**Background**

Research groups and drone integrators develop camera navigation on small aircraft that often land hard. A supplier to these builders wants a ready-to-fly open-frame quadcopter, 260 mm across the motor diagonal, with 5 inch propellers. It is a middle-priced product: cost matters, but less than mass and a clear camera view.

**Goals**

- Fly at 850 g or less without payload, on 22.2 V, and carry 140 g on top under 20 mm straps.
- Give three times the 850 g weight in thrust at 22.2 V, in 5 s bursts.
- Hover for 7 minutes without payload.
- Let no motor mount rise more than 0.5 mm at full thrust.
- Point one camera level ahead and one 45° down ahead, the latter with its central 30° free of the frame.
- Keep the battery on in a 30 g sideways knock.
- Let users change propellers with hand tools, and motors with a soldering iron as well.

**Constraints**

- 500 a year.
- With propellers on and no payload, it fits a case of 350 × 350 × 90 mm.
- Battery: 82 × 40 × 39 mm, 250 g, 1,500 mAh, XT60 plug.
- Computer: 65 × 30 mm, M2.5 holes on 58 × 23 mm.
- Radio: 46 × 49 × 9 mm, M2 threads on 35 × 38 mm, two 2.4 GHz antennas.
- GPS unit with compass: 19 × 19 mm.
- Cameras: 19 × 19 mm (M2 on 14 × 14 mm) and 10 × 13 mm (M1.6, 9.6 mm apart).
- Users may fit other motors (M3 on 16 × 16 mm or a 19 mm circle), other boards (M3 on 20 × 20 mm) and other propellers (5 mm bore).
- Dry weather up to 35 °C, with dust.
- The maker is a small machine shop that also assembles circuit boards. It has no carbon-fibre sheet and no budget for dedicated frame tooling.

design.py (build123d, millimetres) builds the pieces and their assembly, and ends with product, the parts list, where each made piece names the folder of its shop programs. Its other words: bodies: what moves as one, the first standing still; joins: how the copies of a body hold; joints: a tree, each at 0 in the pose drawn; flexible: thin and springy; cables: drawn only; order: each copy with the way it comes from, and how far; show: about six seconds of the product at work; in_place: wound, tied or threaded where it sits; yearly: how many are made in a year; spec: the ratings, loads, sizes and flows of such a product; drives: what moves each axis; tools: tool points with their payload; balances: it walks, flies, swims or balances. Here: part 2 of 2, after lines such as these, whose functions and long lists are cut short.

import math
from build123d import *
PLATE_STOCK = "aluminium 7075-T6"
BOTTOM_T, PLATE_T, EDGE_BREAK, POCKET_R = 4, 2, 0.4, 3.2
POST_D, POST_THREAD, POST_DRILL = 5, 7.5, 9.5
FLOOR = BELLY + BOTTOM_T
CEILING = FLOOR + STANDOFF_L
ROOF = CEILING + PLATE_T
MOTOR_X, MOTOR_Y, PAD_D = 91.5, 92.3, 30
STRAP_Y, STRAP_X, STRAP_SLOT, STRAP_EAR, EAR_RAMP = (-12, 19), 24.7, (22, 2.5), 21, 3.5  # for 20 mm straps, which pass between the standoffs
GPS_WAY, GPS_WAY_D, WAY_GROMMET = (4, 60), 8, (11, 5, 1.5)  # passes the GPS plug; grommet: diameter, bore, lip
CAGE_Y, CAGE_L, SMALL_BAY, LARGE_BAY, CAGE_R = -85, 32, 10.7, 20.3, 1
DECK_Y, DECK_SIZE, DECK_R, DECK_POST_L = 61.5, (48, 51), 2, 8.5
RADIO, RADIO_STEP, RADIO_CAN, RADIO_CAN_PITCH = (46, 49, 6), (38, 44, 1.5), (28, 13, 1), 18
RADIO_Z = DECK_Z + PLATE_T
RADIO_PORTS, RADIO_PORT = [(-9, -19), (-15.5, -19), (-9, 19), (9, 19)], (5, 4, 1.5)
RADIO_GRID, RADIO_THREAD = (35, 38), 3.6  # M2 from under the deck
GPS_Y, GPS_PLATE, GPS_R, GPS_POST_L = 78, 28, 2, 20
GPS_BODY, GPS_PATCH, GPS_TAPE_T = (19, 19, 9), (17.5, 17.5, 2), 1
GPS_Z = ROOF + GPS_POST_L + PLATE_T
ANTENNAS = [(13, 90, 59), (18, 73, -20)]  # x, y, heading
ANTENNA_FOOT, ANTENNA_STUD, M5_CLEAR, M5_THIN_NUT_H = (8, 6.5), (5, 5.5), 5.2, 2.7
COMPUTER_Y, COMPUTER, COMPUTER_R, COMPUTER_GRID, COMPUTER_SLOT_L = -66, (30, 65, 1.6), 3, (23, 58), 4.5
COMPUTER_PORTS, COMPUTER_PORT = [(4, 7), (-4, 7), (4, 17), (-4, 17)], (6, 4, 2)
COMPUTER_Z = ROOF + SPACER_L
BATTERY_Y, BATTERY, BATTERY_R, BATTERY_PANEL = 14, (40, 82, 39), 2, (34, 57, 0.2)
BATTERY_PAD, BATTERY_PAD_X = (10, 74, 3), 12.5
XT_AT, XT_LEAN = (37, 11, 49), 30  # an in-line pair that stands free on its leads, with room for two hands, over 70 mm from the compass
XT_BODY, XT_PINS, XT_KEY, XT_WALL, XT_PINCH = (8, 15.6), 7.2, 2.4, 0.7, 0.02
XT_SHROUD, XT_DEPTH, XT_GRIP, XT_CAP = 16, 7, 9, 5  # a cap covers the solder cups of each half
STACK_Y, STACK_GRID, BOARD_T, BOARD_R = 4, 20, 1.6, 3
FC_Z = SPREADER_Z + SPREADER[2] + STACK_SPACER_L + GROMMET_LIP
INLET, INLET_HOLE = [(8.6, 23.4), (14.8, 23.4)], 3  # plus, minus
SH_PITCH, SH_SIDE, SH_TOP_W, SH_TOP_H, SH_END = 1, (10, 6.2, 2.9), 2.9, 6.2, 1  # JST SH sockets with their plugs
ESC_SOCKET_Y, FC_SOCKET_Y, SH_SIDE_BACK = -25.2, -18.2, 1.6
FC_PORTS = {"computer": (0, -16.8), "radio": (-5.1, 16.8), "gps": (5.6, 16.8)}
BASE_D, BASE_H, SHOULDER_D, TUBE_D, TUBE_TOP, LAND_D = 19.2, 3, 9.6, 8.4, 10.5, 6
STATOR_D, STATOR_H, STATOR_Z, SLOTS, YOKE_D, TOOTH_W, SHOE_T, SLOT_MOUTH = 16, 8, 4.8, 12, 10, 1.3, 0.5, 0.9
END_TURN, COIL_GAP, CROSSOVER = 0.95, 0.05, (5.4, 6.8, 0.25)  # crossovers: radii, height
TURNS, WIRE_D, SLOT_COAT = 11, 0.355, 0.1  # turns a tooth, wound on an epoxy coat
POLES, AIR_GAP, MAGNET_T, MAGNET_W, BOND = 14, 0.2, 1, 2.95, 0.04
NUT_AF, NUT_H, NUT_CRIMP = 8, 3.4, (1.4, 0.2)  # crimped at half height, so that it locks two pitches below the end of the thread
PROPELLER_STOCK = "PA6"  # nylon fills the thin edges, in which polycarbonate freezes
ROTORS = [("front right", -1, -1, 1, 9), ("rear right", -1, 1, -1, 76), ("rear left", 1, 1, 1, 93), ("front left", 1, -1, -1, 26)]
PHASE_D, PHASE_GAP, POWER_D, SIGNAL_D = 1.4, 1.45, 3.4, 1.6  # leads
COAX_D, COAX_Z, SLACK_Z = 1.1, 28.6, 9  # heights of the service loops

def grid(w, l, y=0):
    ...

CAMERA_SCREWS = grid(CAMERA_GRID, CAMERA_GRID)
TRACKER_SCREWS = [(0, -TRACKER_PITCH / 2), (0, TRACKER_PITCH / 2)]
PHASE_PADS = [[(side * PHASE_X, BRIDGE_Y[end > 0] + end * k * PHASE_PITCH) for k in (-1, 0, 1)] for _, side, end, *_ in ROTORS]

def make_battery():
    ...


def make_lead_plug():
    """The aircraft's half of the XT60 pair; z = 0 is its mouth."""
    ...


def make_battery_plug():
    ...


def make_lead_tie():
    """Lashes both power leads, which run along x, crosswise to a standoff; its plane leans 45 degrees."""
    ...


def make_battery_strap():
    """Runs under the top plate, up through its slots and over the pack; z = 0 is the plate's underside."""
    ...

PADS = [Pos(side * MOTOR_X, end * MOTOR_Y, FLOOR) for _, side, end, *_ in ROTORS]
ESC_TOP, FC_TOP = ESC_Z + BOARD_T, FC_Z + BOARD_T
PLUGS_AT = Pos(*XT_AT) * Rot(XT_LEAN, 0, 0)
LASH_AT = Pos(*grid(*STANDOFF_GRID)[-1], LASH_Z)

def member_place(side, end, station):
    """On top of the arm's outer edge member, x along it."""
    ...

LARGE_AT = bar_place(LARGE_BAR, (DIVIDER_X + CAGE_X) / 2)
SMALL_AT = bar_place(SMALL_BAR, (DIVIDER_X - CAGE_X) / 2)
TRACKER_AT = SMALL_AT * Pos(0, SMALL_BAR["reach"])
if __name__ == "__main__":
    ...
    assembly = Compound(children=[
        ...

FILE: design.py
        Pos(0, BATTERY_Y, ROOF + BATTERY_PAD[2]) * make_battery(),  # Battery-1
        Pos(0, STRAP_Y[1], CEILING) * Rot(0, 0, 90) * make_battery_strap(),  # Battery strap-1
        LASH_AT * Rot(0, -45, 0) * make_lead_tie(),  # Lead tie-1
        PLUGS_AT * make_lead_plug(),  # Lead plug-1
        PLUGS_AT * make_battery_plug(),  # Battery plug-1
    ])


def copies(name, first, count=1):
    return [f"{name}-{k}" for k in range(first, first + count)]


def put(names, way, travel):
    return {"put": names, "from": list(way), "travel": travel}


def made(folder, material, finish):
    return {"folder": folder, "material": material, "finish": finish}


def tapped(d, pitch, places, start, end):
    return [{"male": False, "d": d, "pitch": pitch, "from": [x, y, start], "to": [x, y, end]} for x, y in places]


UP, DOWN, LEFT, RIGHT, AFT, AHEAD = (0, 0, 1), (0, 0, -1), (1, 0, 0), (-1, 0, 0), (0, 1, 0), (0, -1, 0)
PLATE_BLACK, STEEL_BLACK = "#1c1c1e anodised", "blackened steel"
PROPELLERS = ["Propeller CCW-1", "Propeller CW-1", "Propeller CCW-2", "Propeller CW-2"]
PORT_SOCKETS = [*copies("Port socket", 1, 2), "GPS socket-1"]


def magnets(n):
    return copies("Magnet", POLES * (n - 1) + 1, POLES)


def rotor_body(n):
    alone = ("Shaft", "Bell cap", "Flux ring", "Magnet retainer", "Shim", "Preload ring", "End washer", "End screw", "Propeller nut")
    return [f"{name}-{n}" for name in alone] + magnets(n) + copies("Bearing inner ring", 2 * n - 1, 2) + [PROPELLERS[n - 1]]


def motor_joins(n):
    return [[f"Stator core-{n}", f"Motor base-{n}", "glue"], [f"Shaft-{n}", f"Bell cap-{n}", "press"],
            [f"Flux ring-{n}", f"Bell cap-{n}", "press"], [f"Magnet retainer-{n}", f"Flux ring-{n}", "glue"],
            [f"Cable tie-{n}", "Bottom plate-1", "tie"],  # locked by its ratchet head
            *[[outer, f"Motor base-{n}", "press"] for outer in copies("Bearing outer ring", 2 * n - 1, 2)],
            *[[magnet, f"Flux ring-{n}", "glue"] for magnet in magnets(n)]]


def motor_steps(n):
    bearing = lambda k: [f"Bearing outer ring-{k}", f"Bearing inner ring-{k}"]
    return [
        {"group": f"magnet ring {n}", "steps": [
            {"put": [f"Magnet retainer-{n}"]}, put([f"Flux ring-{n}"], UP, 10), put(magnets(n), UP, 15)]},
        {"group": f"bell {n}", "steps": [  # balanced to G6.3 once bonded, with putty in the rim of the cap's recess
            {"put": [f"Bell cap-{n}"]}, put([f"Shaft-{n}"], DOWN, 20), put([f"@magnet ring {n}"], DOWN, 15),
            put([f"Preload ring-{n}"], DOWN, 15), put([f"Shim-{n}"], DOWN, 15)]},
        {"group": f"motor {n}", "steps": [
            {"put": [f"Motor base-{n}"]}, put(bearing(2 * n - 1), DOWN, 8), put(bearing(2 * n), UP, 8),
            put([f"Stator core-{n}", f"Winding-{n}"], UP, 12), put([f"@bell {n}"], UP, 20),
            put([f"End washer-{n}"], DOWN, 5), put([f"End screw-{n}"], DOWN, 8)]},
        put([f"@motor {n}"], UP, 15), put(copies("Motor screw", 4 * n - 3, 4), DOWN, 12)]


def lead(d, finish, *points):
    return {"d": d, "finish": finish, "through": [["frame", [round(v, 2) for v in at], [round(v, 3) for v in way]] for at, way in points]}


def on(place, at, way):
    """A point and a direction, given in a placed piece's coordinates."""
    point = (place * Pos(*at)).position
    return tuple(point), tuple((place * Pos(*(Vector(at) + Vector(way)))).position - point)


def phase_leads(n):
    """From the speed controller's pads along the edge member, through the base's slot, up to the winding."""
    _, side, end, *_ = ROTORS[n - 1]
    lying, outward, motor = PHASE_D / 2 + 0.05, (1, 0, 0), PADS[n - 1] * Rot(0, 0, math.degrees(math.atan2(end, side)))
    for k, (x, y) in zip((-1, 0, 1), PHASE_PADS[n - 1]):
        across = k * side * end * PHASE_GAP
        yield lead(PHASE_D, "black rubber", ((x, STACK_Y + y, ESC_TOP + PHASE_D / 2), (side, 0, 0)),
                   *[on(member_place(side, end, station), (0, across, lying), outward) for station in (52, 100)],
                   on(motor, (-BASE_D / 2 - 1.7, across, lying), outward), on(motor, (-6.3, across, STATOR_Z - END_TURN - CROSSOVER[2]), (0.35, 0, 1)))


def rounded_lead(d, finish, *corners):
    """A lead along straight runs, bent at each corner to a little over three diameters."""
    corners = [Vector(corner) for corner in corners]
    ways = [(b - a).normalized() for a, b in zip(corners, corners[1:])]
    points = [(corners[0], ways[0])]
    for corner, a, b in zip(corners[1:], ways, ways[1:]):
        run = 3.1 * d * math.tan(math.radians(a.get_angle(b)) / 2)
        points += [(corner - a * run, a), (corner + b * run, b)]
    points.append((corners[-1], ways[-1]))
    return lead(d, finish, *[p for p, following in zip(points, points[1:]) if (following[0] - p[0]).length > 0.3], points[-1])


def power_leads():
    """Side by side from the speed controller past their tie to the plug, and from the battery's plug along the pack to its front end."""
    flank, front = BATTERY[0] / 2, BATTERY_Y - BATTERY[1] / 2
    for k, colour, (x, y) in zip((1, -1), ("red rubber", "black rubber"), INLET):
        pin = lambda along: (PLUGS_AT * Pos(0, k * XT_PINS / 2, along)).position
        tied = LASH_AT.position + Vector(0, -(POST_D + POWER_D) / 2, k * POWER_D / 2)
        yield rounded_lead(POWER_D, colour, (x, STACK_Y + y, ESC_TOP), (x + (tied.Z - ESC_TOP) / 2, tied.Y, tied.Z), (XT_AT[0], tied.Y, tied.Z),
                           pin(-XT_SHROUD - XT_CAP - POWER_D / 2), pin(-XT_SHROUD - XT_CAP))
        turn = pin(XT_GRIP + XT_CAP + 2.4 * POWER_D)
        leaves = front + 0.7 * POWER_D  # ahead of a strap in the front slots
        yield rounded_lead(POWER_D, colour, pin(XT_GRIP + XT_CAP), turn, (turn.X, leaves, turn.Z), (flank, leaves, turn.Z))


def signal_leads():
    """Each lead to the top deck has a service loop, so that it is plugged with the deck lifted and tilted."""
    high, turn = CEILING - 2.5, 6.4 * SIGNAL_D
    port = {name: (x, STACK_Y + y, FC_TOP + SH_TOP_H) for name, (x, y) in FC_PORTS.items()}
    computer = [(x, COMPUTER_Y + y, COMPUTER_Z - COMPUTER_PORT[2]) for x, y in COMPUTER_PORTS]
    radio = [(x, DECK_Y + y, RADIO_Z + RADIO[2] + RADIO_STEP[2] + RADIO_PORT[2]) for x, y in RADIO_PORTS]
    studs = [(x, y, ROOF - ANTENNA_STUD[1]) for x, y, _ in ANTENNAS]
    level = lambda at, z: (at[0], at[1], z)
    droop = lambda x, y, z, end: [(x, y, z), (x, y, SLACK_Z), level(end, SLACK_Z), end]
    black = lambda *corners: rounded_lead(SIGNAL_D, "black rubber", *corners)
    coax = lambda start, end, *loop: rounded_lead(COAX_D, "black rubber", start, *[level(at, COAX_Z) for at in (start, *loop, end)], end)
    low, upper = ESC_TOP + SH_SIDE[2] / 2, FC_Z - SH_SIDE[2] / 2
    mouth, upper_mouth = (STACK_Y + y - SH_SIDE[1] / 2 for y in (ESC_SOCKET_Y, FC_SOCKET_Y))
    ribbon = [lead(0.7, "black rubber", ((x, mouth, low), AHEAD), ((x, mouth - (upper - low) / 2, (upper + low) / 2), UP), ((x, mouth, upper), AFT), ((x, upper_mouth, upper), AFT))
              for x in ((k - 3.5) * SH_PITCH for k in range(8))]
    front, tracker, behind = (LARGE_AT * Pos(0, 0, PLATE_T)).position, (TRACKER_AT * Pos(0, 0, PLATE_T)).position, CAGE_Y + CAGE_L / 2 + 2
    gps, gps_z = port["gps"], GPS_Z + GPS_TAPE_T + GPS_BODY[2] / 2
    return ribbon + [
        black(port["computer"], level(port["computer"], high), *droop(4, computer[2][1] + turn, high, computer[2])),
        black(port["radio"], level(port["radio"], high), level(radio[0], high), radio[0]),
        black(gps, level(gps, high), (gps[0], 52, high), (17, 52, high - 1), (17, 41, high - 3), (GPS_WAY[0] - 2, 41, high - 4), level(GPS_WAY, high - 4),
              level(GPS_WAY, gps_z), (GPS_WAY[0], GPS_Y - GPS_BODY[1] / 2, gps_z)),
        black(radio[1], level(radio[1], high), (radio[1][0], 0, high), *droop(-4, computer[3][1] + turn, high, computer[3])),
        black(front, *droop(front.X, behind - 2.5, front.Z, computer[0])),
        black(tracker, (tracker.X, tracker.Y + high - tracker.Z, high), *droop(tracker.X, behind, high, computer[1])),
        coax(radio[2], studs[0], (-9, 62), (-2, 62), (-2, 98), (studs[0][0], 98)),
        coax(radio[3], studs[1], (1.5, 80.5), (1.5, 67), (10, 67), (10, 57), (studs[1][0], 57))]


MOTORS = range(1, len(ROTORS) + 1)
STATOR_NAME = (f"wound stator for a brushless outrunner motor 1608, 12 slots, {TURNS} turns of {WIRE_D} mm class 220 wire on {SLOT_COAT} mm of epoxy, "
               "1150 rpm/V, 25 V 14 A")

product = {
    "name": "FPV quadcopter, mm open frame",
    "yearly": 500,
    "balances": True,
    "pieces": {
        "Bottom plate": made("bottom_plate", PLATE_STOCK, PLATE_BLACK),
        "Top plate": made("top_plate", PLATE_STOCK, PLATE_BLACK),
        "Radio deck": made("radio_deck", PLATE_STOCK, PLATE_BLACK),
        "GPS plate": made("gps_plate", PLATE_STOCK, PLATE_BLACK),
        "Camera foot": made("camera_foot", PLATE_STOCK, PLATE_BLACK),
        "Camera side plate": made("side_plate", PLATE_STOCK, PLATE_BLACK),
        "Camera divider": made("divider", PLATE_STOCK, PLATE_BLACK),
        "Large camera bar": made("large_bar", PLATE_STOCK, PLATE_BLACK),
        "Small camera bar": made("small_bar", PLATE_STOCK, PLATE_BLACK),
        "Standoff": made("standoff", "aluminium 6061-T6", "#5a5a60 anodised"),
        "Deck post": made("deck_post", "aluminium 6061-T6", "black anodised"),
        "GPS post": made("gps_post", "aluminium 6061-T6", "black anodised"),
        "Computer spacer": made("computer_spacer", "acetal (POM)", "black plastic"),
        "Motor base": made("motor_base", "aluminium 7075-T6", "aluminium"),
        "Bell cap": made("bell_cap", "aluminium 7075-T6", "black anodised"),
        "Magnet retainer": made("retainer", "aluminium 7075-T6", "black anodised"),
        "Flux ring": made("flux_ring", "free-cutting steel 11SMnPb30", "nickel"),
        "Shaft": made("shaft", "stainless steel 420", "steel"),
        "Propeller CW": made("propeller_cw", PROPELLER_STOCK, "#6f7d8f plastic"),
        "Propeller CCW": made("propeller_ccw", PROPELLER_STOCK, "#6f7d8f plastic"),
        "Speed controller": made("speed_controller", "FR4", "#1f262b plastic"),
        "Flight controller": made("flight_controller", "FR4", "#1f262b plastic"),
        "Heat spreader": made("heat_spreader", "aluminium 5052-H32", "black anodised"),
        "Stator core": {"bought": STATOR_NAME, "material": "electrical steel M270-35A", "finish": "#2d4a3a paint", "grams": 4.8},
        "Winding": {"bought": STATOR_NAME, "material": "copper", "finish": "copper", "grams": 3.5},
        "Magnet": {"bought": "arc magnet N52SH 8 x 2.95 x 1", "material": "neodymium", "finish": "nickel", "grams": 0.17},
        "Bearing outer ring": {"bought": "BEARING 683"},
        "Bearing inner ring": {"bought": "BEARING 683"},
        "Shim": {"bought": "shim washer 3 x 4.3 x 0.2", "material": "brass", "finish": "brass", "grams": 0.01},
        "Preload ring": {"bought": "ORING 3x1"},
        "End washer": {"bought": "washer 2.2 x 4.3 x 0.4", "material": "brass", "finish": "brass", "grams": 0.04},
        "End screw": {"bought": "ISO7045 M2x4"},
        "Propeller nut": {"bought": "low centre-lock nut M5", "material": "steel", "finish": "zinc steel", "grams": 0.9, "threads": tapped(5, 0.8, [(0, 0)], 0, NUT_H)},
        "Motor screw": {"bought": "button head motor screw M3 x 7", "material": "steel", "finish": STEEL_BLACK, "grams": 0.6,
                        "threads": [{"male": True, "d": 3, "pitch": 0.5, "from": [0, 0, 0], "to": [0, 0, -BOTTOM_T - BASE_H]}]},
        "Standoff screw": {"bought": "ISO10642 M3x10", "finish": STEEL_BLACK},
        "Top screw": {"bought": "ISO7380 M3x8", "finish": STEEL_BLACK},
        "Foot screw": {"bought": "ISO7380 M3x10", "finish": STEEL_BLACK},
        "Foot nut": {"bought": "ISO10511 M3", "finish": STEEL_BLACK},
        "Front camera screw": {"bought": "ISO7045 M2x5", "finish": STEEL_BLACK},
        "Tracking camera screw": {"bought": "ISO7045 M1.6x4", "finish": STEEL_BLACK},
        "Deck post screw": {"bought": "ISO7380 M3x8", "finish": STEEL_BLACK},
        "Deck screw": {"bought": "ISO10642 M3x6", "finish": STEEL_BLACK},
        "Stack screw": {"bought": "ISO7380 M3x25", "finish": STEEL_BLACK},
        "Stack foot nut": {"bought": "ISO4035 M3", "finish": STEEL_BLACK},
        "Stack nut": {"bought": "ISO10511 M3", "finish": STEEL_BLACK},
        "Computer screw": {"bought": "ISO7380 M2.5x12", "finish": STEEL_BLACK},
        "Computer nut": {"bought": "ISO10511 M2.5", "finish": STEEL_BLACK},
        "GPS post screw": {"bought": "ISO7380 M3x8", "finish": STEEL_BLACK},
        "GPS plate screw": {"bought": "ISO10642 M3x6", "finish": STEEL_BLACK},
        "Radio screw": {"bought": "ISO7045 M2x5", "finish": STEEL_BLACK},
        "Antenna nut": {"bought": "ISO4035 M5", "finish": STEEL_BLACK},
        "Grommet": {"bought": "damping grommet M3 for a 4 mm hole", "material": "silicone", "finish": "black rubber", "grams": 0.1},
        "Cable grommet": {"bought": "open grommet 5 x 8 x 11 for a 2 mm panel", "material": "rubber", "finish": "black rubber", "grams": 0.3},
        "Stack spacer": {"bought": "nylon spacer 3.2 x 6 x 2.5", "material": "PA6", "finish": "black plastic", "grams": 0.06},
        "Thermal pad": {"bought": "self-adhesive thermal pad 4.5 x 11.5 x 1", "material": "rubber", "finish": "dark grey rubber", "grams": 0.15},
        "Capacitor": {"bought": "hybrid polymer capacitor 680 uF 35 V, 5 A ripple, 10 x 16", "material": "aluminium", "finish": "#22231c plastic", "grams": 2.1},
        "Stack socket": {"bought": "JST SH 8-way side socket with its plug", "material": "PA6", "finish": "black plastic", "grams": 0.3},
        "Port socket": {"bought": "JST SH 7-way top socket with its plug", "material": "PA6", "finish": "black plastic", "grams": 0.28},
        "GPS socket": {"bought": "JST SH 6-way top socket with its plug", "material": "PA6", "finish": "black plastic", "grams": 0.25},
        "Cable tie": {"bought": "cable tie 2.5 mm", "material": "PA6", "finish": "black plastic", "grams": 0.1, "flexible": True},
        "Lead tie": {"bought": "cable tie 2.5 mm", "material": "PA6", "finish": "black plastic", "grams": 0.1, "flexible": True},
        "Front camera": {"bought": "machine-vision camera module 19 x 19 with brass inserts, 3.3 V 0.6 W", "material": "ABS", "finish": "#101012 plastic", "grams": 8,
                         "threads": tapped(2, 0.4, CAMERA_SCREWS, 0, 3.6)},
        "Tracking camera": {"bought": "tracking camera module 10 x 13 with brass inserts, 3.3 V 0.2 W", "material": "ABS", "finish": "#101012 plastic", "grams": 2,
                            "threads": tapped(1.6, 0.35, TRACKER_SCREWS, 0, 2.8)},
        "Radio": {"bought": "mesh radio module 2.4 GHz, 5 V 8 W", "material": "aluminium", "finish": "#9a9da2 paint", "grams": 37,
                  "threads": tapped(2, 0.4, grid(*RADIO_GRID), 0, RADIO_THREAD)},
        "Antenna": {"bought": "half-wave dipole antenna 2.4 GHz in a stiff sheath, on a brass M5 bulkhead stud", "material": "ABS", "finish": "black plastic", "grams": 3,
                    "threads": [{"male": True, "d": ANTENNA_STUD[0], "pitch": 0.8, "from": [0, 0, 0], "to": [0, 0, -ANTENNA_STUD[1]]}]},
        "Companion computer": {"bought": "single-board computer 65 x 30, 5 V 3 W", "material": "FR4", "finish": "#14532a plastic", "grams": 11},
        "GPS unit": {"bought": "GPS receiver with compass and patch antenna, 5 V 0.3 W", "material": "ABS", "finish": "#1e1e20 plastic", "grams": 9},
        "GPS tape": {"bought": "double-sided foam tape 19 x 19 x 1", "material": "foam", "finish": "black foam", "grams": 0.2},
        "Lead plug": {"bought": "XT60 cable plug 60 A with its cap", "material": "PA6", "finish": "#d9b310 plastic", "grams": 4},
        "Battery plug": {"bought": "XT60 cable socket 60 A with its cap", "material": "PA6", "finish": "#d9b310 plastic", "grams": 4},
        "Battery pad": {"bought": "self-adhesive interlocking mushroom tape, mated pair 10 x 74", "material": "PA6", "finish": "black plastic", "grams": 1.2},
        "Battery": {"bought": "lithium polymer battery 6S 22.2 V 1500 mAh 100 C", "material": "PVC", "finish": "#272b3b plastic", "grams": 250},
        "Battery strap": {"bought": "hook-and-loop battery strap 20 x 300 x 1.2", "material": "PA6", "finish": "black plastic", "grams": 7, "flexible": True},
    },
    "bodies": {"frame": ["Bottom plate-1"], **{f"{name} rotor": rotor_body(n) for n, (name, *_) in zip(MOTORS, ROTORS)}},
    "joins": [
        *[join for n in MOTORS for join in motor_joins(n)],
        *[[wall, "Camera foot-1", "glue"] for wall in [*copies("Camera side plate", 1, 2), "Camera divider-1"]],  # epoxy in the slots; the upper tabs stay dry
        *[[bar, wall, "glue"] for bar, side in (("Small camera bar-1", 1), ("Large camera bar-1", 2)) for wall in (f"Camera side plate-{side}", "Camera divider-1")],
        ["Lead tie-1", "Standoff-4", "tie"],
        ["Battery strap-1", "Battery-1", "tie"],  # it also runs under the top plate, and so holds the pack down
        ["Capacitor-1", "Speed controller-1", "solder"],  # its can is also bedded in silicone against shaking
        ["Stack socket-1", "Speed controller-1", "solder"],
        *[[socket, "Flight controller-1", "solder"] for socket in ["Stack socket-2", *PORT_SOCKETS]],
        *[[pad, "Heat spreader-1", "glue"] for pad in copies("Thermal pad", 1, 4)],
        ["GPS tape-1", "GPS plate-1", "glue"], ["GPS unit-1", "GPS tape-1", "glue"],
        # One half of each strip is stuck to the deck and one to the pack; both are drawn as one piece
        *[[pad, other, "glue"] for pad in copies("Battery pad", 1, 2) for other in ("Top plate-1", "Battery-1")],
        ["Battery plug-1", "Lead plug-1", "press"]],  # its sprung contacts hold it, and two hands pull it apart
    "joints": [{"name": name, "type": "hinge", "on": "frame", "moves": f"{name} rotor", "at": [side * MOTOR_X, end * MOTOR_Y, FLOOR + STATOR_Z], "axis": [0, 0, turn]}
               for name, side, end, turn, _ in ROTORS],
    # Direct drive, 8.3 mN m an ampere, 0.34 ohm. Hovering takes 0.025 N m at 11,400 rpm: 3.3 A, 4 W in the copper. Rated: 5 A, 9 W.
    # Full throttle on a full pack ends by itself at the peak: 13 A, near 23,000 rpm and 8.5 N a rotor; at 22.2 V it ends at 21,000 rpm and 7 N.
    # The stator sheds its heat through base and arm; the flight controller reads the shunt and cuts back to 20 A in all after 5 s.
    "drives": [{"joint": name, "by": [f"Stator core-{n}", f"Flux ring-{n}"], "rated": 0.04, "peak": 0.11, "speed": 144000, "brake": False} for n, (name, *_) in zip(MOTORS, ROTORS)],
    "tools": [{"on": "Battery-1", "at": [0, BATTERY_Y, ROOF + BATTERY_PAD[2] + BATTERY[2]], "payload_kg": 0.14}],  # rides on the pack, strapped through the deck's slots
    # VBAT, 21 to 25.2 V, 8 A hovering, 54 A in bursts: battery, XT60, 14 AWG leads, speed controller with its capacitors, surge diodes and shunts.
    # Pack and motor circuit have no fuse or cut-out, which would drop the aircraft; the flight controller watches volts and current.
    # The pack is charged off the aircraft, through a balance lead that is left off
    # Motors, 13 A peak each: one bridge of the speed controller and three thin-wall 20 AWG leads each; it senses back-EMF and brakes electrically.
    # Gate supply 12 V 50 mA and logic 3.3 V 40 mA: two converters on the speed controller; all converters on VBAT bear 36 V.
    # The eight-way cable takes VBAT (0.7 A, fused at 1.5 A), ground, current and telemetry to the flight controller, and four commands back.
    # It runs flat and untwisted to a socket that hangs upside down, so pin 1 of the speed controller meets pin 8 of the flight controller.
    # 5 V 1 A: first converter of the flight controller, for its 3.3 V regulator (processor, gyro, barometer, memory) and the six-way GPS lead.
    # That converter and the USB socket each feed the rail through a diode, so that neither feeds the other.
    # 5 V 3 A: second converter, for computer and radio, each by a seven-way lead with two plus wires, three grounds and a serial pair.
    # The USB socket's data pair passes a TVS array; the speed controller's two shunts are read through Kelvin taps.
    # Both cameras (3.3 V) and the radio's data line plug in under the computer; two coaxial leads feed the antennas.
    # Stop: disarming or loss of signal ends the four commands; pulling the XT60 isolates the aircraft.
    "cables": [*[cable for n in MOTORS for cable in phase_leads(n)], *power_leads(), *signal_leads()],
    # Every screw without a lock nut is set with threadlocker; the battery is plugged in only once the propellers are tight.
    "order": [
        {"put": ["Bottom plate-1"]},
        *[step for n in MOTORS for step in motor_steps(n)],
        put(["Camera foot-1"], UP, 10), put(copies("Foot screw", 1, 2), DOWN, 15), put(copies("Foot nut", 1, 2), UP, 10),
        {"group": "radio", "steps": [
            {"put": ["Radio deck-1"]}, put(copies("Deck post", 1, 4), DOWN, 10), put(copies("Deck screw", 1, 4), UP, 10),
            put(["Radio-1"], UP, 10), put(copies("Radio screw", 1, 4), DOWN, 12)]},
        put(["@radio"], UP, 15), put(copies("Deck post screw", 1, 4), DOWN, 12),
        put(copies("Stack screw", 1, 4), DOWN, 30), put(copies("Stack foot nut", 1, 4), UP, 25),
        {"group": "speed controller", "steps": [
            {"put": ["Speed controller-1"]}, put(["Capacitor-1", "Stack socket-1"], UP, 10), put(copies("Grommet", 1, 4), UP, 8)]},
        put(["@speed controller"], UP, 30),
        {"put": copies("Cable tie", 1, 4), "in_place": "tied"},
        {"group": "spreader", "steps": [{"put": ["Heat spreader-1"]}, put(copies("Thermal pad", 1, 4), DOWN, 5)]},
        put(["@spreader"], UP, 25), put(copies("Stack spacer", 1, 4), UP, 20),
        {"group": "flight controller", "steps": [
            {"put": ["Flight controller-1"]}, put(["Stack socket-2"], DOWN, 5), put(PORT_SOCKETS, UP, 5), put(copies("Grommet", 5, 4), UP, 8)]},
        put(["@flight controller"], UP, 20), put(copies("Stack nut", 1, 4), UP, 10),
        put(copies("Standoff", 1, 4), UP, 30), put(copies("Standoff screw", 1, 4), DOWN, 15),
        {"put": ["Lead tie-1"], "in_place": "tied"}, put(["Lead plug-1"], LEFT, 20),
        {"group": "front camera", "steps": [
            {"put": ["Large camera bar-1"]}, put(["Front camera-1"], AHEAD, 10), put(copies("Front camera screw", 1, 4), AFT, 10)]},
        {"group": "tracking camera", "steps": [
            {"put": ["Small camera bar-1"]}, put(["Tracking camera-1"], on(SMALL_AT, (0, 0, 0), UP)[1], 10),
            put(copies("Tracking camera screw", 1, 2), on(SMALL_AT, (0, 0, 0), DOWN)[1], 10)]},
        {"group": "cage", "steps": [
            {"put": ["Camera divider-1"]}, put(["@front camera"], LEFT, 10), put(["@tracking camera"], RIGHT, 10),
            put(["Camera side plate-1"], RIGHT, 10), put(["Camera side plate-2"], LEFT, 10)]},
        put(["@cage"], UP, 15),
        {"group": "top deck", "steps": [
            {"put": ["Top plate-1"]}, put(["Cable grommet-1"], UP, 8), put(copies("Antenna", 1, 2), UP, 10), put(copies("Antenna nut", 1, 2), DOWN, 8),
            put(copies("Computer spacer", 1, 4), UP, 8), put(["Companion computer-1"], UP, 10),
            put(copies("Computer screw", 1, 4), UP, 15), put(copies("Computer nut", 1, 4), DOWN, 8),
            put(copies("GPS post", 1, 2), UP, 10), put(copies("GPS post screw", 1, 2), DOWN, 12), put(["GPS plate-1"], UP, 10),
            put(copies("GPS plate screw", 1, 2), UP, 10), put(["GPS tape-1"], UP, 5), put(["GPS unit-1"], UP, 10),
            put(copies("Battery pad", 1, 2), UP, 10)]},
        put(["@top deck"], UP, 20), put(copies("Top screw", 1, 4), UP, 12),
        put(["Battery-1"], UP, 20),
        {"put": ["Battery strap-1"], "in_place": "tied"},
        *[{"put": [name], "path": [[0, 0, 11], [40 * side, 40 * end, 11]]} for name, (_, side, end, *_) in zip(PROPELLERS, ROTORS)],
        put(copies("Propeller nut", 1, 4), UP, 8),
        put(["Battery plug-1"], on(PLUGS_AT, (0, 0, 0), UP)[1], 20)],
    "show": [
        *[{"move": {name: 360}, "seconds": 0.5} for name, *_ in ROTORS],
        {"move": {name: 1080 for name, *_ in ROTORS}, "seconds": 1.2, "steady": True},
        {"move": {name: 2520 + 360 * turn for name, _, _, turn, _ in ROTORS}, "seconds": 1.4, "steady": True},
        {"move": {name: 4320 + 360 * turn for name, _, _, turn, _ in ROTORS}, "seconds": 1.6, "steady": True}],
    "spec": {"grams": 850, "volts": 22.2},
}
